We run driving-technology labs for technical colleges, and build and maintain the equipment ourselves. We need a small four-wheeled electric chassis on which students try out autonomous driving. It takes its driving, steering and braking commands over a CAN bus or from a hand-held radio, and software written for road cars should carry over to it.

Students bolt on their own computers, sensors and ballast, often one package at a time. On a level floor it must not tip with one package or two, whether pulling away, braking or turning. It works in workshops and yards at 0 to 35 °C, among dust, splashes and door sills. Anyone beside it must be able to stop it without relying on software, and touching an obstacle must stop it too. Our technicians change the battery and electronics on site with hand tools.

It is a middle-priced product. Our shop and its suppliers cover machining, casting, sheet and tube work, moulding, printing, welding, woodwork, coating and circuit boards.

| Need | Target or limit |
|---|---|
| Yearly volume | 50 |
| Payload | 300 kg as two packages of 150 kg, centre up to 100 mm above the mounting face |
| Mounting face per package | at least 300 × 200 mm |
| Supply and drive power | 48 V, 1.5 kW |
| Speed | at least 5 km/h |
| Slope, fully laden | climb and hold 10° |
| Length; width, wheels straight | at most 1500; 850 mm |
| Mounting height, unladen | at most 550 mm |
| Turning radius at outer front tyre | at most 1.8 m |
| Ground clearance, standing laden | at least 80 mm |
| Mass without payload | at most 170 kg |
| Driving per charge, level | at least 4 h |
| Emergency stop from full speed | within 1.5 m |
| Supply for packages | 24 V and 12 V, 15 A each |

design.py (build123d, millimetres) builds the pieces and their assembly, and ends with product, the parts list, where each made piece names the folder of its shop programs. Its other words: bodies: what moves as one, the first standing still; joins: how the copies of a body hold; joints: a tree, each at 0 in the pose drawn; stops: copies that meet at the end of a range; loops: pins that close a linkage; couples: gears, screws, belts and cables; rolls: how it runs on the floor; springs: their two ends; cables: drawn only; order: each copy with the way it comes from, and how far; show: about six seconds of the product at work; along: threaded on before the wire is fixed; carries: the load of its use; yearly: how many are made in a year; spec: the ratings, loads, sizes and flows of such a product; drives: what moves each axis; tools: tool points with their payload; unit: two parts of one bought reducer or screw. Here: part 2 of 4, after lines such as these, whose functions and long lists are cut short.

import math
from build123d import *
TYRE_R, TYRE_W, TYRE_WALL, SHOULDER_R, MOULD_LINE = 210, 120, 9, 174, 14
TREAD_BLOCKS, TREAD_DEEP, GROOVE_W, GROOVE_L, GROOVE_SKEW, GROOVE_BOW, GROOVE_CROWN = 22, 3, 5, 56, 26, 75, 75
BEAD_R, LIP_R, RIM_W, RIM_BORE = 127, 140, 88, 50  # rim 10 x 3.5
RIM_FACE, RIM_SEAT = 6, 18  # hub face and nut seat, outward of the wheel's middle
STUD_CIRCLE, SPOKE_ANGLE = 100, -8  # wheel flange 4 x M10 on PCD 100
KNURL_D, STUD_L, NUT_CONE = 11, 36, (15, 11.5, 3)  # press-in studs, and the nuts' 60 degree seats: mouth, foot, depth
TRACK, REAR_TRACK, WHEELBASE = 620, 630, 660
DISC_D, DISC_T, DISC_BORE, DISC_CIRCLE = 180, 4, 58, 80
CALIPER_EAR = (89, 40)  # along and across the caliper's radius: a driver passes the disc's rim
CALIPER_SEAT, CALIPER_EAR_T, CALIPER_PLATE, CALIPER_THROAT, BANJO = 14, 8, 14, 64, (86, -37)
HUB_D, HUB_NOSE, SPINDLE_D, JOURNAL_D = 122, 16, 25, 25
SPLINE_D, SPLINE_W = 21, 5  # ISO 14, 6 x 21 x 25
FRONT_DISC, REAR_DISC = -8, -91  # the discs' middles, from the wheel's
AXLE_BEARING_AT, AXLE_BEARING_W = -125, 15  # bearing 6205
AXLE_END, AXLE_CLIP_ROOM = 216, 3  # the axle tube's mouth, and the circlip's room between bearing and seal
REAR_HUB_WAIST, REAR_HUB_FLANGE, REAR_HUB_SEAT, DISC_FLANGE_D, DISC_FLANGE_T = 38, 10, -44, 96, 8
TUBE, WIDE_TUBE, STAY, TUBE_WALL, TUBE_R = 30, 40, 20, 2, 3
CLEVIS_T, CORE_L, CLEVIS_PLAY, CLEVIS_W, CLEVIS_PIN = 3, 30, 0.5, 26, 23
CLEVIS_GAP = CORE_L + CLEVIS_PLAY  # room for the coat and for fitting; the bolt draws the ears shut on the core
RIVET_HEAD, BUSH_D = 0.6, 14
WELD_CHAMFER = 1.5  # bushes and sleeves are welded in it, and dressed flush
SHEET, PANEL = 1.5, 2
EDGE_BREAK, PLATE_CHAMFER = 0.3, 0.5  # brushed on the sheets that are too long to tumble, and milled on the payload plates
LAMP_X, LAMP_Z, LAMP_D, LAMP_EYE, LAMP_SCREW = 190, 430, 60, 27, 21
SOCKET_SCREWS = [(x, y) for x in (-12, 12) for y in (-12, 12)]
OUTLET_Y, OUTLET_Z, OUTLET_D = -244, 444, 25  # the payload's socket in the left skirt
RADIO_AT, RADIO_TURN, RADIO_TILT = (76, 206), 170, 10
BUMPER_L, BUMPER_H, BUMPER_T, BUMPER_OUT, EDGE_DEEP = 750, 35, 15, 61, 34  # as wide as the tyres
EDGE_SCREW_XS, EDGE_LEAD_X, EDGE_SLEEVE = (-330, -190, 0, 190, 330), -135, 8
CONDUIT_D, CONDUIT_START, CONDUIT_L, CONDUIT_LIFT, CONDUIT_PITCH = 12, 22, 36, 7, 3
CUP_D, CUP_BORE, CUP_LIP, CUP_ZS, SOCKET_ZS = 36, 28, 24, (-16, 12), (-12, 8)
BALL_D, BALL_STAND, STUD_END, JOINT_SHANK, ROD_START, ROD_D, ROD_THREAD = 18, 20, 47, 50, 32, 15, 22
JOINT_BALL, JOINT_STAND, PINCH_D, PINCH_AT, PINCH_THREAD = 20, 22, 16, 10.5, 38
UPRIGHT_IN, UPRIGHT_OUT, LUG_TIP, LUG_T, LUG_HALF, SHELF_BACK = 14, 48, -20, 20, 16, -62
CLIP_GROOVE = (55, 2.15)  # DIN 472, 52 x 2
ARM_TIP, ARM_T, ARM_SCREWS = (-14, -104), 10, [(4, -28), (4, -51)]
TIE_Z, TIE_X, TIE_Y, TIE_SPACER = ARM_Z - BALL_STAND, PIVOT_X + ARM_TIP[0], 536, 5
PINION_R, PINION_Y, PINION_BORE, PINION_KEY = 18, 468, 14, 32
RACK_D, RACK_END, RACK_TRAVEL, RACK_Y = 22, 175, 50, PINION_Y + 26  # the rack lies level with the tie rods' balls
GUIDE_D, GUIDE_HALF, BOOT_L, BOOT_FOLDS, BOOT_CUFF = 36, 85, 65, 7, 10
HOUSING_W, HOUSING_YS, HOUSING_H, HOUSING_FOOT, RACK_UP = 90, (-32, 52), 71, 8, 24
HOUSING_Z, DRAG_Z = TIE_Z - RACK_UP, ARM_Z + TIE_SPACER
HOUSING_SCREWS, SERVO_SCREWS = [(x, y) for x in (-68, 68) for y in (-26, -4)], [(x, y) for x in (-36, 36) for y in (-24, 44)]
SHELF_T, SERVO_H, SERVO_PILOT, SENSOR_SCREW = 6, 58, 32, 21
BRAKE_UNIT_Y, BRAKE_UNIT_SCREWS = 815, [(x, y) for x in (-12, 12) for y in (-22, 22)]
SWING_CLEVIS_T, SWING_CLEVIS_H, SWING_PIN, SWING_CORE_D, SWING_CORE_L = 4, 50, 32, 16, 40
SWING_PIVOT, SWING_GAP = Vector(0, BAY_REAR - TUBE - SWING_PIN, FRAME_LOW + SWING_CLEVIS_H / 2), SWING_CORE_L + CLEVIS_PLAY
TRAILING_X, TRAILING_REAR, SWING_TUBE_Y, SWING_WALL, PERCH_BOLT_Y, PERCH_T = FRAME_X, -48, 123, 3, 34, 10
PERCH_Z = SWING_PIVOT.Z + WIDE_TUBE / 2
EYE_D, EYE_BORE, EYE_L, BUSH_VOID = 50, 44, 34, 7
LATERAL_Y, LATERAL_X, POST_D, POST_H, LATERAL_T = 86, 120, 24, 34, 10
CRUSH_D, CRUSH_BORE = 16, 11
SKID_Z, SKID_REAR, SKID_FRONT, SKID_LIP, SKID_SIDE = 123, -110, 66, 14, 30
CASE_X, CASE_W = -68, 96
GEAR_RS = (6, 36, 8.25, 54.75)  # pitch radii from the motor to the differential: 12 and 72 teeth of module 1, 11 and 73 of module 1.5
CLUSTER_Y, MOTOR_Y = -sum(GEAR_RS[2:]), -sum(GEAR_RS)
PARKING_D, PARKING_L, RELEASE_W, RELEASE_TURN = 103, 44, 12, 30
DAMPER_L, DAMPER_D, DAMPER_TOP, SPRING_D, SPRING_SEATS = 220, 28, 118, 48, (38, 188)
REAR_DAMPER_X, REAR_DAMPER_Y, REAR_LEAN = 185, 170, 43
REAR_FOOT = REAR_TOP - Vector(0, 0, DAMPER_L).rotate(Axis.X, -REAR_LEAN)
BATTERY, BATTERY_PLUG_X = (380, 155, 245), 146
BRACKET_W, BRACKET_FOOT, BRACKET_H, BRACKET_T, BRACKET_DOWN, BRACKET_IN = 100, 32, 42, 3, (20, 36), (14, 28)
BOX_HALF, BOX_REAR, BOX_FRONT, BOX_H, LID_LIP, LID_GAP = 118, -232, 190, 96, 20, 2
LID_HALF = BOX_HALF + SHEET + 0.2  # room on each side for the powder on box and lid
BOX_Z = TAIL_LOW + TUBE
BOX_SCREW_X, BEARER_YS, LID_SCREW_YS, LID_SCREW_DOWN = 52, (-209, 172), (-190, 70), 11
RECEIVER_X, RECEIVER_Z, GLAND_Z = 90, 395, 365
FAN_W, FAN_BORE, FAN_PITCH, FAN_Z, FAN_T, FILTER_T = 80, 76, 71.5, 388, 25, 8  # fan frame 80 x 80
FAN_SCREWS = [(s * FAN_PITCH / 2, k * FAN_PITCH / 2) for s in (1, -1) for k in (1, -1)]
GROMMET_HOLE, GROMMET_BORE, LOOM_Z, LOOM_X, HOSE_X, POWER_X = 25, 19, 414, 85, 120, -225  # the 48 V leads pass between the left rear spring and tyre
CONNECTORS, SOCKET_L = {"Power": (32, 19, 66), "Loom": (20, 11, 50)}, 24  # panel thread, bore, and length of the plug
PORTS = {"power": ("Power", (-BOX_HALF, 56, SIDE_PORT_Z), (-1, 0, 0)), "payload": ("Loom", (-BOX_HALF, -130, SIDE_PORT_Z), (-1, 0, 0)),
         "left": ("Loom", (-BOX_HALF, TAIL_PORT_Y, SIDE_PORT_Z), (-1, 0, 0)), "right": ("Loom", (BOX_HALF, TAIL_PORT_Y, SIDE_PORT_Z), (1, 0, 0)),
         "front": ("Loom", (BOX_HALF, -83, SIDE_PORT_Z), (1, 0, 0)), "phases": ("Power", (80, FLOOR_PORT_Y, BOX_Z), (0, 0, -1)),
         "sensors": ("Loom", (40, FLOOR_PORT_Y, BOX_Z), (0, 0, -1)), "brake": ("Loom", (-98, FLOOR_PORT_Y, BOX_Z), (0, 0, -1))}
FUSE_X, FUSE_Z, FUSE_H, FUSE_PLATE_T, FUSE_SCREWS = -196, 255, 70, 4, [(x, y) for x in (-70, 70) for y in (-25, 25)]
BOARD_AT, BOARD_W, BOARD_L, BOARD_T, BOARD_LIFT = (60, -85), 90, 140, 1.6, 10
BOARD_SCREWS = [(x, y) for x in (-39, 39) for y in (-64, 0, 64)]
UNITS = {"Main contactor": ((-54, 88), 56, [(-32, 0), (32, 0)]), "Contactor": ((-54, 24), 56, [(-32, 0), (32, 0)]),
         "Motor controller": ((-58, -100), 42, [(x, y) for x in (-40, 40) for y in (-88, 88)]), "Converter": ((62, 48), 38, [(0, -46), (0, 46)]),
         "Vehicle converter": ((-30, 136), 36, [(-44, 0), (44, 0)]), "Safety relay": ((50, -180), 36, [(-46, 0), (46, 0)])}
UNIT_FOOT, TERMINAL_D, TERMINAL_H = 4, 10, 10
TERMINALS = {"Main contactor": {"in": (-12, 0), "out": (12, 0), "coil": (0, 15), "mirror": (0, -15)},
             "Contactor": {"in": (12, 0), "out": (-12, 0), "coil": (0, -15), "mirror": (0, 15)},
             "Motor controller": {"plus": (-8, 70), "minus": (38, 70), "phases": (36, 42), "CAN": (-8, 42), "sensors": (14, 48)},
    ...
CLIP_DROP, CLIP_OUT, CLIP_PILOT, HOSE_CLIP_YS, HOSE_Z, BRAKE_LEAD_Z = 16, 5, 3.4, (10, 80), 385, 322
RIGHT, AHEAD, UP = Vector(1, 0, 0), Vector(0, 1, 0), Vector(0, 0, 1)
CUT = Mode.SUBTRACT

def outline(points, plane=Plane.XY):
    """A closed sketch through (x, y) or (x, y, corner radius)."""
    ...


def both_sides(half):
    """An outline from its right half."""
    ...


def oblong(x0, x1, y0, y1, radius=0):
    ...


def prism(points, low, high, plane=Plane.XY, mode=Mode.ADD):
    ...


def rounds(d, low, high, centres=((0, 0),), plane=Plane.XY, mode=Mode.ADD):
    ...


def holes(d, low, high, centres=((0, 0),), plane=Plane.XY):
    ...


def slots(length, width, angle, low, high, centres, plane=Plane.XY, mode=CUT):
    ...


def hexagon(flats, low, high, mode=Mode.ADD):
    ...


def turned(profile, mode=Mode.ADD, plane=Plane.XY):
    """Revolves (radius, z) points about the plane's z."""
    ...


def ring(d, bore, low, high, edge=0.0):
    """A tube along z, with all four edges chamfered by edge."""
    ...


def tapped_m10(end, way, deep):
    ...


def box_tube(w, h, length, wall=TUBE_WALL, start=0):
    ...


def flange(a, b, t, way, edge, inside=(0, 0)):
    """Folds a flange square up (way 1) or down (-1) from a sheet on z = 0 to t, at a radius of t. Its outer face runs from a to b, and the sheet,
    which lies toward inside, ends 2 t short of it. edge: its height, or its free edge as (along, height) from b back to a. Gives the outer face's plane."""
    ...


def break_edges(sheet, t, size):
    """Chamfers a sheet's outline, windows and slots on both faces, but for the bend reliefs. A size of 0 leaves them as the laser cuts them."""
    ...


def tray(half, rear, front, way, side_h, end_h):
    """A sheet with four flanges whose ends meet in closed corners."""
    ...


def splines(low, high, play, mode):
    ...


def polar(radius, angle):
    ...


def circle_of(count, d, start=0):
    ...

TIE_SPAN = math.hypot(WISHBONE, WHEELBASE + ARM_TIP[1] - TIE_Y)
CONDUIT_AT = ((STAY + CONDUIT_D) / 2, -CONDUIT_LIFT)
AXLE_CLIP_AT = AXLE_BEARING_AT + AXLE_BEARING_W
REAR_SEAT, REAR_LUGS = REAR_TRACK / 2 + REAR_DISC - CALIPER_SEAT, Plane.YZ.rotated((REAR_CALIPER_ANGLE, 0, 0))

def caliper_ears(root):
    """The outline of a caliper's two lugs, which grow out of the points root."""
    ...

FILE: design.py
def link_rod(span):
    """A turnbuckle for joints whose balls lie span apart: M10 at its foot, M10 left-hand at its top."""
    length = span - 2 * ROD_START
    with BuildPart() as rod:
        rounds(ROD_D, 0, length)
        chamfer(rod.edges().filter_by(GeomType.CIRCLE), 0.5)
        for end, way in ((0, 1), (length, -1)):
            tapped_m10(end, way, ROD_THREAD)
        holes(5, -ROD_D, ROD_D, [(0, length / 2)], Plane.XZ)  # a pin holds the rod while its nuts are locked
    return rod.part


def make_tie_rod():
    return link_rod(TIE_SPAN)


def make_drag_bar():
    """About the rack's middle. It bridges the boots, and carries the tie rods' inner joints in line with the wishbones' pivots."""
    middle, edge = TIE_Y - RACK_Y, 13
    with BuildPart() as bar:
        prism(both_sides([(RACK_END - 30, 4, 20), (RACK_END - edge, -edge, 10), (RACK_END + edge, -edge, 12), (RACK_END + edge, 10, 12), (RACK_END - 10, 28, 20),
                          (TIE_X + 34, 28, 20), (TIE_X + 8, middle + edge, 13)]), 0, ARM_T)
        holes(10.2, 0, ARM_T, both_sides([(RACK_END, 0), (TIE_X, middle)]))
    return bar.part


# Rear suspension

def make_trailing_arm():
    """Along z from under the axle, and notched for its eye."""
    with BuildPart() as arm:
        box_tube(TUBE, WIDE_TUBE, SWING_PIVOT.Y - 14, SWING_WALL, TRAILING_REAR)
        holes(CRUSH_D, -TUBE, TUBE, [(0, PERCH_BOLT_Y), (0, -PERCH_BOLT_Y)], Plane.XZ)
        chamfer([e for e in arm.edges() if e.is_closed and abs(e.center().Y) > WIDE_TUBE / 2 - 0.1], WELD_CHAMFER)
        holes(EYE_D, -TUBE, TUBE, [(0, SWING_PIVOT.Y)], Plane.YZ)
    return arm.part


def make_swing_eye():
    with BuildPart() as eye:
        ring(EYE_D, EYE_BORE, -EYE_L / 2, EYE_L / 2, 0.5)
    return eye.part


def make_crush_sleeve():
    with BuildPart() as sleeve:
        ring(CRUSH_D, CRUSH_BORE, 0, WIDE_TUBE)
    return sleeve.part


def make_swing_tube():
    half = TRAILING_X - TUBE / 2
    with BuildPart() as tube:
        box_tube(WIDE_TUBE, TUBE, half, SWING_WALL, -half)
    return tube.part


def make_lateral_post():
    deep = STUD_END - BALL_STAND + 3
    with BuildPart() as post:
        rounds(POST_D, 0, POST_H + TUBE)
        chamfer(post.edges().filter_by(GeomType.CIRCLE), 0.5)
        tapped_m10(POST_H + TUBE, -1, deep)
    return post.part


def make_lateral_bracket():
    with BuildPart() as bracket:
        prism(both_sides([(13, -15, 12), (20, SWING_TUBE_Y + 8 - LATERAL_Y, 3)]), 0, LATERAL_T)
        holes(10.2, 0, LATERAL_T)
    return bracket.part


def make_lateral_rod():
    return link_rod(2 * LATERAL_X)


def make_skid_plate(edge=EDGE_BREAK):
    t, half, high = PANEL, TRAILING_X - TUBE / 2, SKID_SIDE
    with BuildPart() as skid:
        prism(oblong(2 * t - half, half - 2 * t, SKID_REAR, SKID_FRONT), 0, t)
        for s in (1, -1):
            flange((s * half, SKID_REAR), (s * half, SKID_FRONT), t, 1, [(SKID_FRONT - SKID_REAR, high, 2), (110, high, 3), (70, SKID_LIP, 10), (0, SKID_LIP, 3)])
        slots(130, 20, 90, 0, t, [(x, -25) for x in range(-105, 106, 35)])
        break_edges(skid, t, edge)
    return skid.part


def make_rear_hub():
    """A splined steel barrel between the disc's flange and the wheel's; z runs outward from the wheel's middle."""
    r, bore, end, face = HUB_D / 2, JOURNAL_D / 2 + 0.5, REAR_DISC - DISC_T / 2, REAR_DISC + DISC_T / 2
    pilot, seat, back, rim = RIM_BORE / 2 - 0.05, DISC_BORE / 2 - 0.05, RIM_FACE - REAR_HUB_FLANGE, DISC_FLANGE_D / 2
    with BuildPart() as hub:
        turned([(bore, end + 0.5), (bore + 0.5, end), (seat - 0.5, end), (seat, end + 0.5), (seat, face), (rim - 1, face), (rim, face + 1), (rim, face + DISC_FLANGE_T),
                (REAR_HUB_WAIST / 2, face + DISC_FLANGE_T), (REAR_HUB_WAIST / 2, back), (r - 1, back), (r, back + 1), (r, RIM_FACE - 1), (r - 1, RIM_FACE),
                (pilot, RIM_FACE), (pilot, HUB_NOSE - 1), (pilot - 1, HUB_NOSE), (SPLINE_D / 2, HUB_NOSE), (SPLINE_D / 2, REAR_HUB_SEAT + 2.5), (bore, REAR_HUB_SEAT)])
        splines(REAR_HUB_SEAT, HUB_NOSE, 0, CUT)
        holes(KNURL_D, back, RIM_FACE, circle_of(4, STUD_CIRCLE, 45))
        holes(6, face, face + DISC_FLANGE_T, circle_of(4, DISC_CIRCLE))
    return hub.part


# Electrics

def make_battery_bracket():
    t, half = BRACKET_T, BRACKET_W / 2
    with BuildPart() as bracket:
        prism([(2 * t, -half), (BRACKET_FOOT, -half, 3), (BRACKET_FOOT, half, 3), (2 * t, half)], 0, t)
        flange((0, -half), (0, half), t, 1, BRACKET_H, inside=(BRACKET_FOOT, 0))
        holes(6.6, 0, t, [(BRACKET_DOWN[0], s * BRACKET_DOWN[1]) for s in (1, -1)])
        holes(6.6, 0, t, both_sides([BRACKET_IN]), Plane.YZ)
    return bracket.part


def make_electrical_box():
    t = SHEET
    with BuildPart() as box:
        tray(BOX_HALF, BOX_REAR, BOX_FRONT, 1, BOX_H - LID_GAP, BOX_H - LID_GAP)  # the welds that seal its corners and their reliefs are not drawn
        for kind, seat, out in PORTS.values():
            holes(CONNECTORS[kind][0] + 0.3, -t, 0, plane=Plane(Vector(seat) - UP * BOX_Z, z_dir=out))
        holes(FAN_BORE, -BOX_FRONT, -BOX_REAR, [(0, FAN_Z - BOX_Z)], Plane.XZ)
        holes(5.4, -BOX_FRONT, -BOX_REAR, [(x, FAN_Z - BOX_Z + z) for x, z in FAN_SCREWS], Plane.XZ)
        holes(5.4, -BOX_HALF, BOX_HALF, [(y, BOX_H - LID_SCREW_DOWN) for y in LID_SCREW_YS], Plane.YZ)
        holes(5.4, 0, t, [(u + du, v + dv) for (u, v), _, screws in UNITS.values() for du, dv in screws])
        holes(4.2, 0, t, [(BOARD_AT[0] + u, BOARD_AT[1] + v) for u, v in BOARD_SCREWS])
        holes(12.3, 0, -BOX_REAR, [(RECEIVER_X, GLAND_Z - BOX_Z)], Plane.XZ)
        holes(8.7, 0, t, both_sides([(BOX_SCREW_X, y) for y in BEARER_YS]))
    return box.part


def make_box_lid():
    with BuildPart() as lid:
        tray(LID_HALF, BOX_REAR - SHEET - 0.5, BOX_FRONT + SHEET + 0.5, -1, LID_LIP, 9)
        holes(4.5, -LID_HALF, LID_HALF, [(y, -LID_SCREW_DOWN) for y in LID_SCREW_YS], Plane.YZ)
    return lid.part


def make_control_board():
    with BuildPart() as board:
        prism(oblong(-BOARD_W / 2, BOARD_W / 2, -BOARD_L / 2, BOARD_L / 2), 0, BOARD_T)
        holes(3.2, 0, BOARD_T, BOARD_SCREWS)
    return board.part


# Bought: wheels and brakes. z runs outward from the wheel's middle.

def tread_groove():
    """Along y and bowed in z; x stands square on the tread."""
    with BuildPart() as groove:
        prism(oblong(-12, 3, -GROOVE_L / 2, GROOVE_L / 2), -12, 12)
        holes(2 * (GROOVE_CROWN - TREAD_DEEP), -12, 12, [(-GROOVE_CROWN, 0)])
        rounds(2 * GROOVE_BOW + GROOVE_W, -12, 3, [(0, GROOVE_BOW)], Plane.YZ, Mode.INTERSECT)
        holes(2 * GROOVE_BOW - GROOVE_W, -12, 3, [(0, GROOVE_BOW)], Plane.YZ)
    return groove.part


def make_tyre():
    half, bead, drop = TYRE_W / 2, RIM_W / 2, TYRE_R - SHOULDER_R
    crown, groove = (half**2 + drop**2) / (2 * drop), tread_groove()
    with BuildPart() as tyre:
        with BuildSketch(Plane.XZ) as section:
            with BuildLine():
                ThreePointArc((SHOULDER_R, -half), (TYRE_R, 0), (SHOULDER_R, half))
                ThreePointArc((SHOULDER_R - 6, 7 - half), (TYRE_R - TYRE_WALL, 0), (SHOULDER_R - 6, half - 7))
                for s in (1, -1):
                    ThreePointArc((SHOULDER_R, s * half), (LIP_R + 14, s * (half - 4)), (LIP_R + 0.5, s * (bead + 3)))
                    Polyline((LIP_R + 0.5, s * (bead + 3)), (LIP_R + 0.5, s * bead), (BEAD_R, s * bead), (BEAD_R, s * (bead - 10)),
                             (LIP_R + 4, s * (bead - 6)), (SHOULDER_R - 6, s * (half - 7)))
            make_face()
            fillet([v for v in section.vertices() if abs(v.X - SHOULDER_R) < 0.01], 4)
            with Locations((TYRE_R, 0)):
                Rectangle(2 * TREAD_DEEP + 2, 4, mode=CUT)
            with Locations(*[(TYRE_R - crown + math.sqrt(crown**2 - MOULD_LINE**2), s * MOULD_LINE) for s in (1, -1)]):
                Circle(0.6)
        revolve(axis=Axis.Z)
        grooves = []
        for s in (1, -1):
            def on_tread(angle, skew):
                normal = RIGHT.rotate(Axis.Y, -s * angle)
                return Plane(RIGHT * (TYRE_R - crown) + normal * crown, normal, AHEAD.rotate(Axis((0, 0, 0), normal), s * skew))
            grooves.append(on_tread(40, GROOVE_SKEW).location * groove)
            for angle, stagger in ((34, 1), (51, -1.5)):
                sipe = extrude(outline(oblong(-TREAD_DEEP, 3, -1.8, 1.8), on_tread(angle, 0)), 8, both=True, mode=Mode.PRIVATE)
                grooves.append(sipe.rotate(Axis.Z, 180 / TREAD_BLOCKS + stagger))
        with PolarLocations(0, TREAD_BLOCKS):
            add(grooves, mode=CUT, clean=False)
    return tyre.part


def make_rim():
    bead = RIM_W / 2
    barrel = [(110, 20), (123, 28), (123, bead + 2), (LIP_R, bead + 4), (LIP_R, bead), (BEAD_R, bead), (BEAD_R, 26), (114, 18)]
    with BuildPart() as rim:
        with BuildSketch():
            with PolarLocations(0, 4):
                Polygon((28, -10), (52, -10), (96, -26), (116, -45), (124, -34), (100, -18), (58, -2), (58, 2), (100, 18), (124, 34), (116, 45), (96, 26), (52, 10), (28, 10), align=None)
        extrude(amount=bead + 4)
        turned([(26, RIM_SEAT - 2), (HUB_D / 2 + 3, RIM_SEAT - 2), (125, 30), (125, bead + 1.5), (34, 33), (26, 33)], Mode.INTERSECT)
        turned([*barrel, *[(r, -z) for r, z in reversed(barrel)]])
        turned([(RIM_BORE / 2, RIM_FACE), (HUB_D / 2, RIM_FACE), (HUB_D / 2, RIM_SEAT), (36, RIM_SEAT), (35, 34), (RIM_BORE / 2, 34)])
        with Locations(*[(x, y, RIM_SEAT) for x, y in circle_of(4, STUD_CIRCLE, 45)]):
            CounterSinkHole(NUT_CONE[1] / 2, NUT_CONE[0] / 2, counter_sink_angle=60)
        holes(8, 115, BEAD_R + 1, [(0, 30)], Plane.YZ.rotated((0, 0, 40)))
    return rim.part


def make_valve():
    """Along the rim's radius, inward from its hole, then bent outward."""
    with BuildPart() as valve:
        rounds(8, -3, 14)
        with Locations((0, 0, 14)):
            Sphere(4.5)
        stem = Plane((0, 0, 14), z_dir=(3, 0, 1))
        rounds(6, 0, 14, plane=stem)
        rounds(8, 14, 24, plane=stem)
    return valve.part


def make_hub_cap():
    with BuildPart() as cap:
        turned([(RIM_BORE / 2, 22), (RIM_BORE / 2, 34), (28, 34), (28, 38), (26, 39), (26, 44, 2), (0, 45), (0, 42), (23, 42), (23, 22)])
    return cap.part


def make_brake_disc():
    with BuildPart() as disc:
        ring(DISC_D, DISC_BORE, -DISC_T / 2, DISC_T / 2)
        holes(6.6, -DISC_T, DISC_T, circle_of(4, DISC_CIRCLE))
        holes(24, -DISC_T, DISC_T, circle_of(4, STUD_CIRCLE + 4, 45))
        holes(7, -DISC_T, DISC_T, circle_of(12, DISC_D - 24))
    return disc.part


def make_caliper():
    """About the disc's centre; it grips at +x. It has a bleed nipple at each side, and so fits left and right."""
    (ear_x, ear_y), (x, banjo) = CALIPER_EAR, BANJO
    with BuildPart() as caliper:
        prism(oblong(68, 104, -26, 26, 12), -26, 16)
        rounds(30, banjo + 5, -26, [(x, 0)])
        rounds(14, banjo - 5, banjo + 5, [(x, 0)])
        prism([(x + u, v) for u, v in circle_of(6, 14)], banjo - 10, banjo - 5)
        for s in (1, -1):
            turned([(0, 0), (4, 0), (4, 16), (2.5, 16), (3, 22, 1.5), (0, 22)], plane=Plane((92, s * 14, -21), z_dir=(*polar(1, s * 28), 0)))
        slots(2 * ear_y + 20, 20, 90, -CALIPER_SEAT, CALIPER_EAR_T - CALIPER_SEAT, [(ear_x, 0)], mode=Mode.ADD)
        holes(DISC_D + 4, -DISC_T / 2 - 0.3, DISC_T / 2 + 0.3)
        holes(8.5, -CALIPER_SEAT, 0, [(ear_x, ear_y), (ear_x, -ear_y)])
    return caliper.part


def make_brake_unit():
    with BuildPart() as unit:
        prism(oblong(-30, 40, -30, 30, 4), 0, 60)  # pump and valve block
        rounds(50, -110, -30, [(0, 32)], Plane.YZ)  # motor
        prism(oblong(0, 38, -26, 4, 8), 60, 90)  # reservoir
        rounds(24, 90, 98, [(19, -11)])
        holes(6, 0, 14, BRAKE_UNIT_SCREWS)
    return unit.part


# Bought: transaxle, motor and parking brake, about the middle of the axle

def gear_case(wall, mode):
    big, small, half = 64 - wall, 56 - wall, CASE_W / 2 - wall
    with BuildSketch(Plane.YZ.offset(CASE_X), mode=Mode.PRIVATE) as case:
        Circle(big)
        with Locations((MOTOR_Y, 0)):
            Circle(small)
        Polygon((0, 1 - big), (0, big - 1), (MOTOR_Y, small - 1), (MOTOR_Y, 1 - small), align=None)
    extrude(case.sketch, half, both=True, mode=mode)


def on_motor(count, d, start):
    return [(MOTOR_Y + y, z) for y, z in circle_of(count, d, start)]


def make_axle_case():
    perch, eye, half = PERCH_Z - TYRE_R, (REAR_FOOT.Y, REAR_FOOT.Z - TYRE_R), CASE_W / 2
    clip = REAR_TRACK / 2 + AXLE_CLIP_AT
    with BuildPart() as case:
        gear_case(0, Mode.ADD)
        rounds(44, -186, 186, plane=Plane.YZ)
        for s in (1, -1):
            span = lambda a, b: sorted((s * a, s * b))
            arm, lugs = span(TRAILING_X - TUBE / 2, TRAILING_X + TUBE / 2), span(REAR_SEAT - CALIPER_PLATE, REAR_SEAT)
            rounds(60, *span(184, AXLE_END), plane=Plane.YZ)
            prism(oblong(*arm, -46, 46, 4), perch, perch + PERCH_T)
            prism(oblong(*arm, -18, 18), perch + PERCH_T, 0)
            holes(10.5, perch, perch + PERCH_T, [(s * TRAILING_X, k * PERCH_BOLT_Y) for k in (1, -1)])
            for x in (REAR_DAMPER_X - CLEVIS_GAP / 2 - CLEVIS_T, REAR_DAMPER_X + CLEVIS_GAP / 2):
                prism([(-16, 10), (19, -5), (eye[0] + 14, eye[1] + 12, 10), (eye[0] - 11, eye[1] + 12, 10)], *span(x, x + CLEVIS_T), Plane.YZ)
            prism(caliper_ears([(0, -26), (0, 26)]), *lugs, REAR_LUGS)
            holes(8, *lugs, [(CALIPER_EAR[0], k * CALIPER_EAR[1]) for k in (1, -1)], REAR_LUGS)
            holes(52, *span(REAR_TRACK / 2 + AXLE_BEARING_AT, AXLE_END), plane=Plane.YZ)
            holes(CLIP_GROOVE[0], *span(clip, clip + CLIP_GROOVE[1]), plane=Plane.YZ)
        holes(10.3, -AXLE_END, AXLE_END, [eye], Plane.YZ)
        gear_case(6, CUT)
        holes(36, -AXLE_END, AXLE_END, plane=Plane.YZ)
        holes(12, CASE_X - half + 2, CASE_X + half - 2, [(CLUSTER_Y, 0)], Plane.YZ)
        holes(14, CASE_X - half, CASE_X + half, [(MOTOR_Y, 0)], Plane.YZ)
        holes(6, CASE_X - half, CASE_X + half, on_motor(4, 90, 45), Plane.YZ)
    return case.part


def half_shaft(inner):
    """z runs outward from the wheel's middle; its bevel gear begins at inner. Its nut clamps hub, spacer and bearing against the collar."""
    r, journal, collar, run_out = SPINDLE_D / 2 - 0.01, JOURNAL_D / 2, AXLE_BEARING_AT, REAR_HUB_SEAT - 3
    with BuildPart() as shaft:
        turned([(0, inner), (8, inner), (16, inner + 8), (16, inner + 12), (r, inner + 12), (r, collar - 6), (16, collar - 6), (16, collar), (journal, collar),
                (journal, run_out), (8, run_out), (8, 39), (7, 40), (0, 40)])
        splines(run_out, HUB_NOSE - 2, 0.04, Mode.ADD)
    return shaft.part


def make_right_half_shaft():
    return half_shaft(CASE_X + 8 - REAR_TRACK / 2)


def make_left_half_shaft():
    return half_shaft(8 - CASE_X - REAR_TRACK / 2)


def make_differential():
    with BuildPart() as carrier:
        rounds(35.9, -CASE_W / 2, CASE_W / 2, plane=Plane.YZ)
        rounds(44, 6.2 - CASE_W / 2, CASE_W / 2 - 6.2, plane=Plane.YZ)
        rounds(62, -25, 25, plane=Plane.YZ)
        rounds(2 * GEAR_RS[3] - 0.2, -25, -3, plane=Plane.YZ)
        holes(52, -20.1, 20.1, plane=Plane.YZ)
        holes(SPINDLE_D + 0.1, -CASE_W, CASE_W, plane=Plane.YZ)
        rounds(10, -28, 28)
        for s in (1, -1):
            turned([(0, s * 8.3), (8, s * 8.3), (16, s * 16.3), (14, s * 20), (0, s * 20)])
    return carrier.part


def make_gear_cluster():
    with BuildPart() as cluster:
        rounds(11.9, 2.1 - CASE_W / 2, CASE_W / 2 - 2.1, plane=Plane.YZ)
        rounds(2 * GEAR_RS[2] - 0.2, -26, -2, plane=Plane.YZ)
        rounds(2 * GEAR_RS[1] - 0.2, 26, 40, plane=Plane.YZ)
    return cluster.part


def make_input_shaft():
    half = CASE_W / 2
    with BuildPart() as shaft:
        rounds(2 * GEAR_RS[0] - 0.2, -half, half, plane=Plane.YZ)
        for collar in ((6.1 - half, 25), (half - 7.5, half - 6.1)):
            rounds(17, *collar, plane=Plane.YZ)
        for s, out in ((1, 20), (-1, 16)):
            rounds(13.9, *sorted((s * (half - 7), s * half)), plane=Plane.YZ)
            prism(oblong(-5, 5, -5, 5, 1), *sorted((s * half, s * (half + out))), Plane.YZ)
    return shaft.part


def plain_ring(d, bore, width, edge=0.0):
    with BuildPart() as part:
        ring(d, bore, 0, width, edge)
    return part.part


def make_motor_stator():
    with BuildPart() as stator:
        turned([(10, 0), (55, 0), (55, 14), (53, 14), (53, 52), (55, 52), (55, 58), (53, 58), (53, 108), (55, 108), (55, 130, 8), (0, 130), (0, 124), (10, 124),
                (10, 112), (29, 112), (29, 14), (10, 14)])
        holes(6.6, 0, 130, circle_of(4, 90, 45))
        holes(11, 114, 130, circle_of(4, 90, 45))
    return stator.part


def make_motor_rotor():
    with BuildPart() as rotor:
        rounds(19.9, 1, 123)
        rounds(57, 14.1, 111.9)
        prism(oblong(-5, 5, -5, 5, 1), 1, 22, mode=CUT)
    return rotor.part


def make_parking_brake():
    """Two pins on its back end the release lever's swing."""
    r, back = PARKING_D / 2, PARKING_L
    with BuildPart() as brake:
        turned([(12, 0), (r, 0), (r, back, 1), (5, back), (5, back + 4), (9, back + 4), (9, back + 6), (0, back + 6), (0, 18), (12, 18), (12, 12), (39, 12), (39, 4), (12, 4)])
        pin = Vector(30, RELEASE_W / 2 + 2.5).rotate(Axis.Z, RELEASE_TURN / 2)
        rounds(5, back, back + 5, [(-pin.X, pin.Y), (-pin.X, -pin.Y)])
        holes(6.6, 0, back, circle_of(4, 90, 45))
    return brake.part


def make_release_lever():
    """Its face cam, which draws the armature off the disc and has a notch at each end, is not drawn"""
    with BuildPart() as lever:
        rounds(26, 0, 4)
        prism(oblong(0, 90, -RELEASE_W / 2, RELEASE_W / 2), 0, 4)
        rounds(16, 0, 24, [(90, 0)])
        holes(10.1, 0, 4)
    return lever.part


def make_parking_brake_rotor():
    with BuildPart() as rotor:
        rounds(23.8, 1, 17)
        rounds(76, 4.1, 11.9)
        prism(oblong(-5, 5, -5, 5, 1), 1, 17, mode=CUT)
    return rotor.part


# Bought: coil-overs, along z from the lower eye, with the pins along y

def damper_eye(z, spherical):
    rounds(26, -8, 8, [(0, z)], Plane.XZ)
    if spherical:
        add(Pos(0, 0, z) * Solid.make_sphere(10.05), mode=CUT)
        holes(17, -8, 8, [(0, z)], Plane.XZ)
    else:
        turned([(0, -CORE_L / 2), (9, -CORE_L / 2, 1), (9, CORE_L / 2, 1), (0, CORE_L / 2)], plane=Plane((0, 0, z), z_dir=AHEAD))
        holes(10.1, -CLEVIS_GAP, CLEVIS_GAP, [(0, z)], Plane.XZ)


def make_damper_body(spherical):
    r, seat = DAMPER_D / 2, SPRING_SEATS[0]
    with BuildPart() as body:
        turned([(0, 11), (7, 11), (7, 16), (r, 20), (r, seat - 4), (SPRING_D / 2, seat - 4), (SPRING_D / 2, seat), (r, seat), (r, DAMPER_TOP), (5.05, DAMPER_TOP),
                (5.05, DAMPER_TOP - 8), (11, DAMPER_TOP - 8), (11, 24), (0, 24)])
        damper_eye(0, spherical)
    return body.part


def make_damper_rod(spherical, travel):
    """Its buffer ends the bump, and its piston the droop."""
    piston, buffer, seat = DAMPER_TOP - 8 - travel[1], DAMPER_TOP - travel[0], SPRING_SEATS[1]
    with BuildPart() as rod:
        turned([(0, piston - 10), (10.95, piston - 10), (10.95, piston), (5, piston), (5, buffer), (11, buffer), (13, seat), (SPRING_D / 2, seat),
                (SPRING_D / 2, seat + 4), (7, seat + 8), (7, DAMPER_L - 11), (0, DAMPER_L - 11)])
        damper_eye(DAMPER_L, spherical)
    return rod.part


def make_spring(wire, pitches):
    """One turn for each of pitches, which are stretched to reach from seat to seat."""
    steps = [p / 8 for p in pitches for _ in range(8)]
    rise = (SPRING_SEATS[1] - SPRING_SEATS[0] - wire) / sum(steps)
    with BuildPart() as spring:
        with BuildLine():
            coil = Spline(*[(*polar((SPRING_D - wire) / 2, 45 * k), SPRING_SEATS[0] + wire / 2 + rise * sum(steps[:k])) for k in range(len(steps) + 1)])
        with BuildSketch(Plane(coil @ 0, z_dir=coil % 0)):
            Circle(wire / 2)
        sweep(is_frenet=True)
    return spring.part


def make_eye_ball(d):
    with BuildPart() as ball:
        Sphere(d / 2)
        ring(14, 10.05, -CORE_L / 2, CORE_L / 2, 0.5)
        holes(10.05, -CLEVIS_GAP, CLEVIS_GAP)
    return ball.part


# Bought: joints and steering drive

def make_swing_bush():
    """Solid rubber lies ahead of and behind its core, and a void above and below."""
    with BuildPart() as bush:
        rounds(EYE_BORE + 0.08, -EYE_L / 2, EYE_L / 2)
        chamfer(bush.edges().filter_by(GeomType.CIRCLE), 1)
        slots(SWING_CORE_D + 2 * BUSH_VOID, SWING_CORE_D, 90, -EYE_L, EYE_L, [(0, 0)])
    return bush.part


def make_ball_stud():
    with BuildPart() as stud:
        Sphere(BALL_D / 2)
        turned([(0, 0), (4.5, 0), (4.5, 11), (6, BALL_STAND - 4), (5, BALL_STAND - 4), (5, STUD_END - 1), (4, STUD_END), (0, STUD_END)])
        hexagon(15, BALL_STAND - 4, BALL_STAND)
    return stud.part


def make_pinch_stud():
    r, end = PINCH_D / 2 - 0.005, JOINT_STAND + LUG_T
    with BuildPart() as stud:
        Sphere(JOINT_BALL / 2)
        turned([(0, 0), (5.5, 0), (5.5, 12), (r, JOINT_STAND - 1), (r, end - 1), (r - 1, end), (0, end)])
        with Locations((0, 0, JOINT_STAND + LUG_T / 2)):
            Torus(PINCH_AT, 4.1, mode=CUT)
    return stud.part


def ball_socket(d):
    add(Solid.make_sphere(d / 2 + 0.05), mode=CUT)
    turned([(0, 0), (20, 13), (0, 13)], CUT)


def make_ball_joint():
    (back, face), r = SOCKET_ZS, CUP_BORE / 2 + 0.04
    with BuildPart() as joint:
        turned([(0, back), (r, back), (r, face - 1), (r - 0.3, face), (0, face)])
        ball_socket(JOINT_BALL)
    return joint.part


def make_rod_joint():
    with BuildPart() as joint:
        turned([(0, -12), (13, -12, 4), (13, 7), (0, 7)])
        rounds(10, 10, JOINT_SHANK, plane=Plane.YZ)
        ball_socket(BALL_D)
    return joint.part


def make_circlip(groove, band, t):
    with BuildPart() as clip:
        ring(groove, groove - 2 * band, 0, t)
        prism([(0, 0), polar(groove, -20), polar(groove, 20)], 0, t, mode=CUT)
        holes(band / 2, 0, t, [polar((groove - band) / 2, angle) for angle in (28, -28)])
    return clip.part


def make_key(size, length):
    with BuildPart() as key:
        slots(length, size, 0, 0, size, [(0, 0)], mode=Mode.ADD)
    return key.part


def make_rack_housing():
    """About the pinion's axis. Its bushes and sprung yoke are drawn as one with it"""
    middle, (x, _) = RACK_Y - PINION_Y, max(HOUSING_SCREWS)
    with BuildPart() as housing:
        prism(oblong(-x - 10, x + 10, -34, 4, 4), 0, HOUSING_FOOT)
        prism(oblong(10 - x, x - 10, -6, middle), 0, RACK_UP)
        rounds(GUIDE_D, -GUIDE_HALF, GUIDE_HALF, [(middle, RACK_UP)], Plane.YZ)
        rounds(50, 0, HOUSING_H)
        rounds(24, -middle - 24, -middle, [(0, RACK_UP)], Plane.XZ)  # yoke
        prism(oblong(-HOUSING_W / 2, HOUSING_W / 2, *HOUSING_YS, 4), HOUSING_H - 10, HOUSING_H)
        holes(RACK_D + 0.1, -GUIDE_HALF, GUIDE_HALF, [(middle, RACK_UP)], Plane.YZ)
        holes(2 * PINION_R + 4, RACK_UP - 10.1, RACK_UP + 10.1)
        holes(24.1, 4, HOUSING_H)
        holes(SERVO_PILOT + 0.1, HOUSING_H - 4, HOUSING_H)
        holes(6, HOUSING_H - 10, HOUSING_H, SERVO_SCREWS)
        holes(6.6, 0, HOUSING_FOOT, HOUSING_SCREWS)
    return housing.part


def make_rack():
    """Along x."""
    stop, top, ends = GUIDE_HALF + RACK_TRAVEL, DRAG_Z - TIE_Z, both_sides([(RACK_END, 0)])
    with BuildPart() as rack:
        rounds(RACK_D, -RACK_END, RACK_END, plane=Plane.YZ)
        for s in (1, -1):
            rounds(28, *sorted((s * stop, s * (stop + 5))), plane=Plane.YZ)
        rounds(24, -12, top, ends)
        prism(oblong(-RACK_TRAVEL - 14, RACK_TRAVEL + 14, -RACK_D, PINION_Y + PINION_R - RACK_Y), -RACK_D, RACK_D, mode=CUT)
        holes(10, -12, top, ends)
    return rack.part


def make_pinion():
    floor = HOUSING_H - PINION_KEY - 12
    with BuildPart() as pinion:
        rounds(24, 4.2, HOUSING_H - 4)
        rounds(2 * PINION_R - 0.2, RACK_UP - 10, RACK_UP + 10)
        holes(PINION_BORE, floor, HOUSING_H)
        prism(oblong(0, PINION_BORE / 2 + 2.3, -2.5, 2.5), floor, HOUSING_H, mode=CUT)  # DIN 6885, 5 x 5
    return pinion.part


def make_rack_boot():
    """Along z from the housing's end. The clips on its cuffs are drawn as one with it"""
    folds = [(22 if k % 2 else 15, BOOT_L * k / (2 * BOOT_FOLDS)) for k in range(1, 2 * BOOT_FOLDS)]
    inside = [(GUIDE_D / 2, -BOOT_CUFF), (GUIDE_D / 2, 0), *folds, (RACK_D / 2, BOOT_L), (RACK_D / 2, BOOT_L + BOOT_CUFF)]
    with BuildPart() as boot:
        turned([*inside, *[(r + 1.5, z) for r, z in reversed(inside)]])
    return boot.part


def make_steering_servo():
    with BuildPart() as servo:
        prism(oblong(-HOUSING_W / 2, HOUSING_W / 2, *HOUSING_YS, 4), 0, 6)
        rounds(SERVO_PILOT, -3, 0)
        turned([(0, 6), (30, 6), (30, SERVO_H, 3), (0, SERVO_H)])  # worm wheel's case
        rounds(26, -48, 28, [(24, 38)], Plane.YZ)  # worm's case
        prism(oblong(-6, 54, 8, 68, 7), -134, -48, Plane.YZ)  # motor
        prism(oblong(-130, -70, 0, 48, 4), 68, 80)  # driver
        holes(PINION_BORE + 0.05, -3, SERVO_H)
        holes(40, 30, 46)
        holes(6.6, 0, 6, SERVO_SCREWS)
        holes(4, SERVO_H - 8, SERVO_H, [(0, SENSOR_SCREW), (0, -SENSOR_SCREW)])
    return servo.part


def make_servo_shaft():
    with BuildPart() as shaft:
        rounds(PINION_BORE - 0.03, -PINION_KEY - 10, SERVO_H - 4)
        chamfer(shaft.edges().sort_by(Axis.Z)[0], 0.5)
        rounds(39, 30.1, 45.9)
        slots(PINION_KEY, 5, 90, PINION_BORE / 2 - 3, PINION_BORE, [(0, -7 - PINION_KEY / 2)], Plane.YZ)
    return shaft.part


def make_angle_sensor():
    with BuildPart() as sensor:
        slots(2 * SENSOR_SCREW + 12, 14, 0, 0, 4, [(0, 0)], mode=Mode.ADD)
        rounds(30, 0, 18)
        holes(4.5, 0, 4, both_sides([(SENSOR_SCREW, 0)]))
    return sensor.part


def plain_pin(d, low, high):
    with BuildPart() as pin:
        rounds(d, low, high)
    return pin.part

# Bought: electrics

def make_battery():
    length, width, height = BATTERY
    with BuildPart() as battery:
        prism(oblong(-length / 2, length / 2, -width / 2, width / 2, 6), 0, height)
        prism(oblong(BATTERY_PLUG_X, BATTERY_PLUG_X + 36, -25, 25, 3), height, height + 31)  # plug, at the right door
        for s in (1, -1):
            prism(oblong(*sorted((s * length / 2, s * (length / 2 + 26))), -50, 50), height - 60, height - 50)  # handle
            prism(oblong(*sorted((s * length / 2, s * (length / 2 + 19))), -42, 42), height - 60, height - 50, mode=CUT)
            holes(6, *sorted((s * length / 2, s * (length / 2 - 12))), both_sides([BRACKET_IN]), Plane.YZ)
    return battery.part


def unit_foot(name, w, length):
    """Foot and terminals. Gives the height of the case."""
    prism(oblong(-w / 2, w / 2, -length / 2, length / 2, 4), 0, UNIT_FOOT)
    holes(4.5, 0, UNIT_FOOT, UNITS[name][2])
    rounds(TERMINAL_D, 0, UNITS[name][1], TERMINALS[name].values())
    return UNITS[name][1] - TERMINAL_H


def make_fuse_block():
    """Its leads come in at the top, and its fuses lie under a cover that faces the left door."""
    half = FUSE_H / 2
    with BuildPart() as block:
        prism(oblong(-76, 76, -half, half, 4), 0, UNIT_FOOT)
        prism(oblong(-63, 63, -half, half, 3), UNIT_FOOT, 39)
        prism(oblong(-60, 60, 3 - half, half - 16, 3), 39, 41)
        holes(4.5, 0, UNIT_FOOT, FUSE_SCREWS)
    return block.part


def make_module(name, length):
    with BuildPart() as module:
        top = unit_foot(name, length, 40)
        prism(oblong(12 - length / 2, length / 2 - 12, -20, 20, 3), UNIT_FOOT, top)
    return module.part


def make_filter(fan):
    """A louvred filter on a fan of that depth, or on the wall itself. Mat and blades are not drawn"""
    half, top = FAN_W / 2, fan + FILTER_T
    with BuildPart() as vent:
        prism(oblong(-half, half, -half, half, 4), 0, top)
        holes(FAN_BORE, 0, top)
        for y in range(-30, 31, 10):
            prism([(y + 4, fan), (y + 5.5, fan), (y - 4, top), (y - 5.5, top)], 1 - half, half - 1, Plane.YZ)
        if fan:
            rounds(35, 0, fan + 1)
        holes(4.5, 0, top, FAN_SCREWS)
        holes(7.5, top - 4, top, FAN_SCREWS)
    return vent.part


def make_lid_gasket():
    """Under the lid; the box's walls squeeze it by a third."""
    with BuildPart() as gasket:
        prism(oblong(-BOX_HALF, BOX_HALF, BOX_REAR, BOX_FRONT), -1.5 * LID_GAP, 0)
        fillet(gasket.edges().group_by(Axis.Z)[-1], SHEET)
        prism(oblong(9 - BOX_HALF, BOX_HALF - 9, BOX_REAR + 9, BOX_FRONT - 9), -1.5 * LID_GAP, 0, mode=CUT)
    return gasket.part


def make_gland():
    with BuildPart() as gland:
        turned([(0, -8), (6, -8), (6, 5.5), (8.35, 5.5), (8.35, 16), (6, 22), (0, 22)])
        hexagon(15, 0, 3.5)
        holes(3, -8, 22)
    return gland.part


def make_contactor():
    with BuildPart() as contactor:
        top = unit_foot("Contactor", 76, 24)
        rounds(46, 0, top)
    return contactor.part


def make_motor_controller():
    with BuildPart() as controller:
        top = unit_foot("Motor controller", 96, 188)
        prism(oblong(-48, 48, -80, 80, 4), UNIT_FOOT, top)
        for x in range(-40, 41, 10):
            prism(oblong(x - 3, x + 3, -80, 30), top - 8, top, mode=CUT)
    return controller.part


def make_converter():
    with BuildPart() as converter:
        top = unit_foot("Converter", 90, 104)
        prism(oblong(-45, 45, -39, 39, 4), UNIT_FOOT, top)
        for y in range(-16, 17, 8):
            prism(oblong(-45, 45, y - 2, y + 2), top - 8, top, mode=CUT)
    return converter.part


def make_grommet():
    with BuildPart() as grommet:
        turned([(GROMMET_BORE / 2, -2.5), (14, -2.5), (14, 0), (GROMMET_HOLE / 2, 0), (GROMMET_HOLE / 2, SHEET), (14, SHEET), (14, SHEET + 2.5), (GROMMET_BORE / 2, SHEET + 2.5)])
    return grommet.part


def make_socket(kind):
    r, bore = (size / 2 for size in CONNECTORS[kind][:2])
    with BuildPart() as socket:
        turned([(bore, -SOCKET_L), (r - 1, -SOCKET_L), (r - 1, -10), (r, -10), (r, 0), (r + 4, 0), (r + 4, 2), (r - 2, 2), (r - 2, -12), (bore, -12)])
    return socket.part


def make_plug(kind):
    d, bore, length = CONNECTORS[kind]
    r, ring_end, gland = d / 2, 0.3 * length, 0.7 * length
    with BuildPart() as plug:
        turned([(bore / 2, -11), (r - 2, -11), (r - 2, -6), (r - 2.6, -6), (r - 2.6, 2), (r + 3, 2), (r + 3, ring_end, 1), (r + 1, ring_end), (r + 1, gland, 1),
                (r - 1, gland), (r - 1, length, 2), (bore / 2, length)])
    return plug.part


def make_hose_clip(bore=6, drop=CLIP_DROP, out=CLIP_OUT):
    with BuildPart() as clip:
        prism(both_sides([(6, -drop), (6, 6, 4)]), 0, 1)
        rounds(2 * out - 0.4, -6, 6, [(-drop, out)], Plane.YZ)
        holes(bore, -6, 6, [(-drop, out)], Plane.YZ)
        holes(4.5, 0, 1)
    return clip.part


def make_conduit():
    r, p = CONDUIT_D / 2, CONDUIT_PITCH
    ribs = [(radius, k * p + z) for k in range(CONDUIT_L // p) for radius, z in ((r - 1, 0), (r, 0.6), (r, p - 1.2), (r - 1, p - 0.6))]
    with BuildPart() as conduit:
        turned([(r - 1.6, 0), *ribs, (r - 1, CONDUIT_L), (r - 1.6, CONDUIT_L)])
    return conduit.part


def make_cable_tie():
    """About the bumper's arm, and round the conduit beside it."""
    a, r, (x, y) = STAY / 2, CONDUIT_D / 2, CONDUIT_AT
    with BuildPart() as tie:
        with BuildSketch():
            loop = outline([(-a, a, TUBE_R), (a, a, TUBE_R), (x + r, y + 2.5, 5), (x + r, y - r - 0.8, r), (-a, -a, TUBE_R)])
            offset(loop, 1)
            add(loop, mode=CUT)
        extrude(amount=3.6)
        prism(oblong(-3, 3, a + 0.5, a + 5, 1), -1, 4.6)
        prism(oblong(-a, a, -a, a, TUBE_R), -1, 4.6, mode=CUT)
    return tie.part


def panel_barrel(depth, d=22):
    """The threaded barrel and the contacts behind the panel."""
    turned([(0, 0), (d / 2, 0), (d / 2, -14), (9, -14), (9, -depth), (0, -depth)])


def make_stop_switch():
    with BuildPart() as switch:
        turned([(0, 0), (15, 0), (15, 3), (13.5, 4), (13.5, 11), (0, 11)])
        panel_barrel(36)
        holes(12.1, -10, 11)
    return switch.part


def make_stop_button():
    with BuildPart() as button:
        turned([(0, -6), (6, -6), (6, 15), (13.6, 15), (13.6, 10), (16, 10), (16, 17), (15, 17.5), (16, 18), (16, 22, 2), (0, 24)])
    return button.part


def make_power_button():
    with BuildPart() as button:
        turned([(0, 0), (14, 0), (12, 2.5), (9, 2.5), (9, 1.5), (8, 1.5), (8, 2.5), (0, 2.5)])
        panel_barrel(36)
    return button.part


def make_deck_socket():
    """The charger's inlet."""
    with BuildPart() as socket:
        prism(oblong(-16, 16, -16, 16, 4), 0, 3)
        rounds(26, 3, 14)
        panel_barrel(36)
        holes(4, 4, 14, circle_of(3, 11))
        holes(3.2, 0, 3, SOCKET_SCREWS)
    return socket.part


def make_payload_socket():
    """Larger than the charger's inlet and with other poles, so that neither takes the other's plug."""
    with BuildPart() as socket:
        rounds(36, 0, 3)
        rounds(30, 3, 14)
        panel_barrel(36, OUTLET_D)
        holes(2.5, 4, 14, [(0, 0), *circle_of(6, 17)])
    return socket.part


def make_payload_cap():
    with BuildPart() as cap:
        turned([(15, 6), (17.5, 6), (17.5, 17, 2), (0, 17), (0, 14), (15, 14)])
    return cap.part


def make_socket_cap():
    with BuildPart() as cap:
        turned([(13, 6), (16, 6), (16, 19, 2), (0, 19), (0, 14), (13, 14)])
        prism(oblong(-27, -14, -5, 5, 3), 16, 18.5)  # pull tab
        slots(22, 19, 0, -3, 3, [(19, 12.6)], Plane.XZ, Mode.ADD)  # tether
        slots(18, 15, 0, -3, 3, [(19, 12.6)], Plane.XZ)
        prism(oblong(0, 16, -3, 3), 19, 23, mode=CUT)
        turned([(13, 6), (15.9, 6), (15.9, 17), (0, 17), (0, 14), (13, 14)])
        holes(26, 0, 14)
    return cap.part


def make_key_switch():
    with BuildPart() as switch:
        turned([(0, 0), (14, 0), (13, 4), (0, 4)])
        prism(both_sides([(7, 4), (8, 11), (15, 17), (15, 20)]), -4, 4, Plane.YZ)
        panel_barrel(36)
    return switch.part


def make_tail_lamp():
    with BuildPart() as lamp:
        turned([(0, -14), (LAMP_EYE / 2, -14), (LAMP_EYE / 2, 0), (LAMP_D / 2 + 0.5, 0), (LAMP_D / 2 + 0.5, 1), (LAMP_EYE / 2, 1), (LAMP_EYE / 2, 4), (0, 4)])
        holes(3.2, 0, 1, both_sides([(LAMP_SCREW, 0)]))
    return lamp.part


def make_tail_lens():
    with BuildPart() as lens:
        turned([(LAMP_EYE / 2, 1), (LAMP_D / 2, 1), (LAMP_D / 2, 6, 3.5), (LAMP_EYE / 2, 6, 1.5)])
        holes(3.2, 1, 6, both_sides([(LAMP_SCREW, 0)]))
        holes(6.2, 3, 6, both_sides([(LAMP_SCREW, 0)]))
    return lens.part


def make_head_lamp():
    with BuildPart() as lamp:
        turned([(0, -22), (6, -22), (6, 0), (16, 0), (16, 7, 5), (0, 8)])
    return lamp.part


def make_contact_edge():
    """Along z, with its back on y = 0 and its nose toward -y."""
    half, cap = BUMPER_L / 2, 26

    def section(grow):
        h = BUMPER_H / 2 - 1 + grow
        return both_sides([(h, min(grow, 0) * 3), (h, 1 - EDGE_DEEP - grow, h - 1)])
    with BuildPart() as edge:
        prism(section(0), cap - half, half - cap)
        prism(section(-3), cap - half, half - cap, mode=CUT)
        prism(section(1), -half, cap - half)
        prism(section(1), half - cap, half)
        fillet([e for e in edge.edges() if abs(e.center().Z) > half - 0.1 and e.center().Y < -1], 2)
        for s in (1, -1):
            holes(12, *sorted((s * half, s * (half - 1))), [(0, -EDGE_DEEP / 2 - 3)])
        holes(5, 0, 8, [(0, x) for x in EDGE_SCREW_XS], Plane.XZ)
        rounds(EDGE_SLEEVE - 0.2, -BUMPER_T - 2, 0, [(0, EDGE_LEAD_X)], Plane.XZ)  # the lead's sleeve
    return edge.part


def make_tube_plug():
    w, h = BUMPER_H / 2, BUMPER_T / 2
    with BuildPart() as plug:
        prism(oblong(-w, w, -h, h, TUBE_R), 0, 2)
        prism(oblong(TUBE_WALL - w, w - TUBE_WALL, TUBE_WALL - h, h - TUBE_WALL, 1), -11, 0)
        prism(oblong(4 - w, w - 4, 4 - h, h - 4), -11, 0, mode=CUT)
    return plug.part


# Bought: the radio transmitter. x runs from the edge that it lies on to its aerial, z out of its face.

RADIO_FACE, GIMBALS = 45, [(104, 44), (104, -44)]


def make_transmitter():
    def level(z, inset):
        half = [(inset - 12, 52 - inset / 2, 18), (30, 88 - inset, 40), (132 - inset / 2, 90 - inset, 22), (160 - inset, 58 - inset / 2, 16)]
        return outline([*half, *[(x, -y, r) for x, y, r in reversed(half)]], Plane.XY.offset(z))
    slope = math.radians(RADIO_TILT)
    foot = (160, (2.5 - 160 * math.sin(slope)) / math.cos(slope))
    with BuildPart() as radio:
        loft([level(0, 12), level(4, 5), level(13, 0), level(31, 0), level(40, 6), level(RADIO_FACE, 16)], ruled=True)
        rounds(58, RADIO_FACE - 4, RADIO_FACE + 1.5, GIMBALS)
        holes(50, RADIO_FACE - 9, RADIO_FACE + 2, GIMBALS)
        prism(oblong(9, 55, -38, 38, 3), RADIO_FACE - 4, RADIO_FACE, mode=CUT)
        slots(14, 7, 90, RADIO_FACE, RADIO_FACE + 4, [(66, y) for y in (-48, -22, 22, 48)], mode=Mode.ADD)  # trims
        slots(24, 10, 0, RADIO_FACE - 5, RADIO_FACE + 2, [(34, 52), (34, -52)], mode=Mode.ADD)  # menu keys and roller
        slots(10, 4, 0, -13, -9, [(0, 26), (20, 26)], Plane.YZ)  # ports
        rounds(9, 0, 62, plane=Plane((152, 0, 34), z_dir=(7, 5, 1)))  # aerial
        with BuildLine():
            bail = FilletPolyline((140, 45, 8), (foot[0], 45, foot[1]), (foot[0], -45, foot[1]), (140, -45, 8), radius=10)
        with BuildSketch(Plane(bail @ 0, z_dir=bail % 0)):
            Circle(2.5)
        sweep()
    return radio.part


def make_stick():
    with BuildPart() as stick:
        turned([(0, 0), (11, 0), (9, 8), (2.5, 11), (2.5, 19), (4.5, 19), (4.5, 33, 1), (0, 33)])
    return stick.part


def make_toggle():
    with BuildPart() as toggle:
        turned([(0, 0), (4, 0), (4, 4), (1.5, 4), (2.2, 16, 1), (0, 16)])
    return toggle.part


# Bought: fasteners

FLATS = {10: 16, 12: 18, 16: 24, 20: 24, 22: 25, 25: 30, 32: 36}


def shank(d, length):
    turned([(0, 0), (d / 2, 0), (d / 2, 0.6 - length), (d / 2 - 0.6, -length), (0, -length)])


def make_cap_screw(d, length):
    r, key = {3: (2.75, 2.5), 4: (3.5, 3), 5: (4.25, 4), 6: (5, 5), 8: (6.5, 6)}[d]
    with BuildPart() as screw:
        turned([(0, 0), (r, 0), (r, 0.9 * d), (r - 0.1 * d, d), (0, d)])
        shank(d, length)
        hexagon(key, 0.45 * d, d, CUT)
    return screw.part


def make_button_screw(d, length):
    r, key = {4: (3.8, 2.5), 5: (4.75, 3), 6: (5.25, 4), 8: (7, 5)}[d]
    with BuildPart() as screw:
        turned([(0, 0), (r, 0), (r, 0.55 * d, 0.45 * d), (0, 0.55 * d)])
        shank(d, length)
        hexagon(key, 0.2 * d, d, CUT)
    return screw.part


def make_countersunk_screw(d, length):
    with BuildPart() as screw:
        turned([(0, 0), (1.12 * d, 0), (d / 2, -0.62 * d), (0, -0.62 * d)])
        shank(d, length)
        hexagon(4, -2.6, 0, CUT)
    return screw.part


def make_hexagon_bolt(d, length):
    with BuildPart() as bolt:
        hexagon(FLATS[d], 0, 0.64 * d)
        shank(d, length)
    return bolt.part


def make_tapping_screw(d, length):
    with BuildPart() as screw:
        turned([(0, -length), (0.1 * d, -length), (d / 2, 0.8 * d - length), (d / 2, 0), (0.95 * d, 0), (0.95 * d, 0.83 * d, 0.4 * d), (0, 0.83 * d)])
        for angle in (0, 90):
            slots(d, 0.25 * d, angle, 0.4 * d, d, [(0, 0)])
    return screw.part


def make_nut(d, height, collar=0.0):
    with BuildPart() as nut:
        hexagon(FLATS[d], 0, height)
        if collar:
            rounds(0.9 * FLATS[d], height, height + collar)
        holes(d, 0, height + collar)
    return nut.part


def make_wheel_nut():
    mouth, foot, deep = NUT_CONE
    with BuildPart() as nut:
        turned([(0, -deep), (foot / 2, -deep), (mouth / 2, 0), (mouth / 2, 20, 7), (0, 20)])
        hexagon(FLATS[10], 1, 10)
        holes(10, -deep, 16)
    return nut.part


def make_wheel_stud():
    """Its knurl is drawn as pressed in"""
    knurl = KNURL_D / 2 + 0.04
    with BuildPart() as stud:
        turned([(0, 4), (9, 4, 1), (9, 0), (knurl, 0), (knurl, -8), (5, -9), (0, -9)])
        shank(10, STUD_L)
    return stud.part


def make_rivet_nut(d, length):
    with BuildPart() as nut:
        rounds(d + 4, 0, RIVET_HEAD)
        rounds(d + 3, RIVET_HEAD - length, 0)
        holes(d, -length, 0)
        holes(d + 1, -length / 2, RIVET_HEAD)
    return nut.part


def make_clinch_nut(d):
    hole, body, height = {4: (5.4, 7.9, 2), 5: (6.4, 8.7, 2), 6: (8.7, 11, 4)}[d]
    with BuildPart() as nut:
        turned([(d / 2, -0.9), (hole / 2, -0.9), (hole / 2, 0), (body / 2, 0), (body / 2, height), (d / 2, height)])
    return nut.part


def make_hammer_nut():
    with BuildPart() as nut:
        prism(both_sides([(7, -5), (9.5, -2.5), (9.5, 0)]), -3.9, 3.9, Plane.XZ)
        rounds(19.2, -5, 0, mode=Mode.INTERSECT)
        rounds(7.7, 0, 2.2)
        holes(6, -5, 3)
    return nut.part


# Where each copy sits, on which body, and in which order it goes in

PLACES, BODIES, JOINS = {}, {"frame": []}, []
JOINTS, LOOPS, STOPS, SPRINGS, TYRES = [], [], [], [], []
SIDES = {"right": 1, "left": -1}


def at(origin, z=UP, x=None):
    z = Vector(z)
    return Plane(Vector(origin), x or (RIGHT if abs(z.X) < 1e-6 else AHEAD), z).location


def sided(point, s):
    return Vector(s * point.X, point.Y, point.Z)


class Bench:
    """The steps of the whole, or of a group that is built aside. Places are given in the frame base."""

    def __init__(self, name=None, body="frame", base=Location()):
        self.name, self.body, self.base, self.steps = name, body, base, []

    def way(self, direction):
        return (self.base * Pos(direction)).position - self.base.position

    def copy(self, piece, place, body=None):
        PLACES.setdefault(piece, []).append(self.base * place)
        name = f"{piece}-{len(PLACES[piece])}"
        BODIES.setdefault(body or self.body, []).append(name)
        return name

    def put(self, names, way=None, travel=40):
        step = {"put": names}
        if isinstance(way, list):
            step["path"] = [self.way(move) for move in way]
        elif way is not None:
            step.update({"from": self.way(way), "travel": travel})
        self.steps.append(step)
        return names

    def fit(self, piece, places, way=None, travel=40, body=None, **joins):
        """One copy, or a list of them. joins: weld=[copies], press=[copies] and so on."""
        names = self.put([self.copy(piece, p, body) for p in (places if isinstance(places, list) else [places])], way, travel)
        JOINS.extend([name, other, how] for how, others in joins.items() for other in others for name in names)
        return names if isinstance(places, list) else names[0]

    def unit(self, parts, way=None, travel=40):
        return self.put([self.copy(*part) for part in parts], way, travel)

    def fasten(self, piece, seats, way, travel=20, body=None, **joins):
        return self.fit(piece, [at(seat, way) for seat in seats], way, travel, body, **joins)

    def pin(self, centre, way, body=None, aside=None, width=CLEVIS_GAP + 2 * CLEVIS_T, length=50):
        """The bolt and lock nut through a clevis."""
        half, off = way * (width / 2), length - width + 2.5
        self.fasten(f"Hexagon bolt M10x{length}", [centre + half], way, length + 2, body)
        self.fit("Lock nut M10", at(centre - half, -way), [way * -off, *aside] if aside else -way, off, body)

    def take(self, group, way=None, travel=40):
        self.steps.append({"group": group.name, "steps": group.steps})
        self.put([f"@{group.name}"], way, travel)


def joint(name, kind, on, point, axis, travel=None, **more):
    JOINTS.append({"name": name, "type": kind, "on": on, "moves": name, "at": point, "axis": axis, **({"range": travel} if travel else {}), **more})
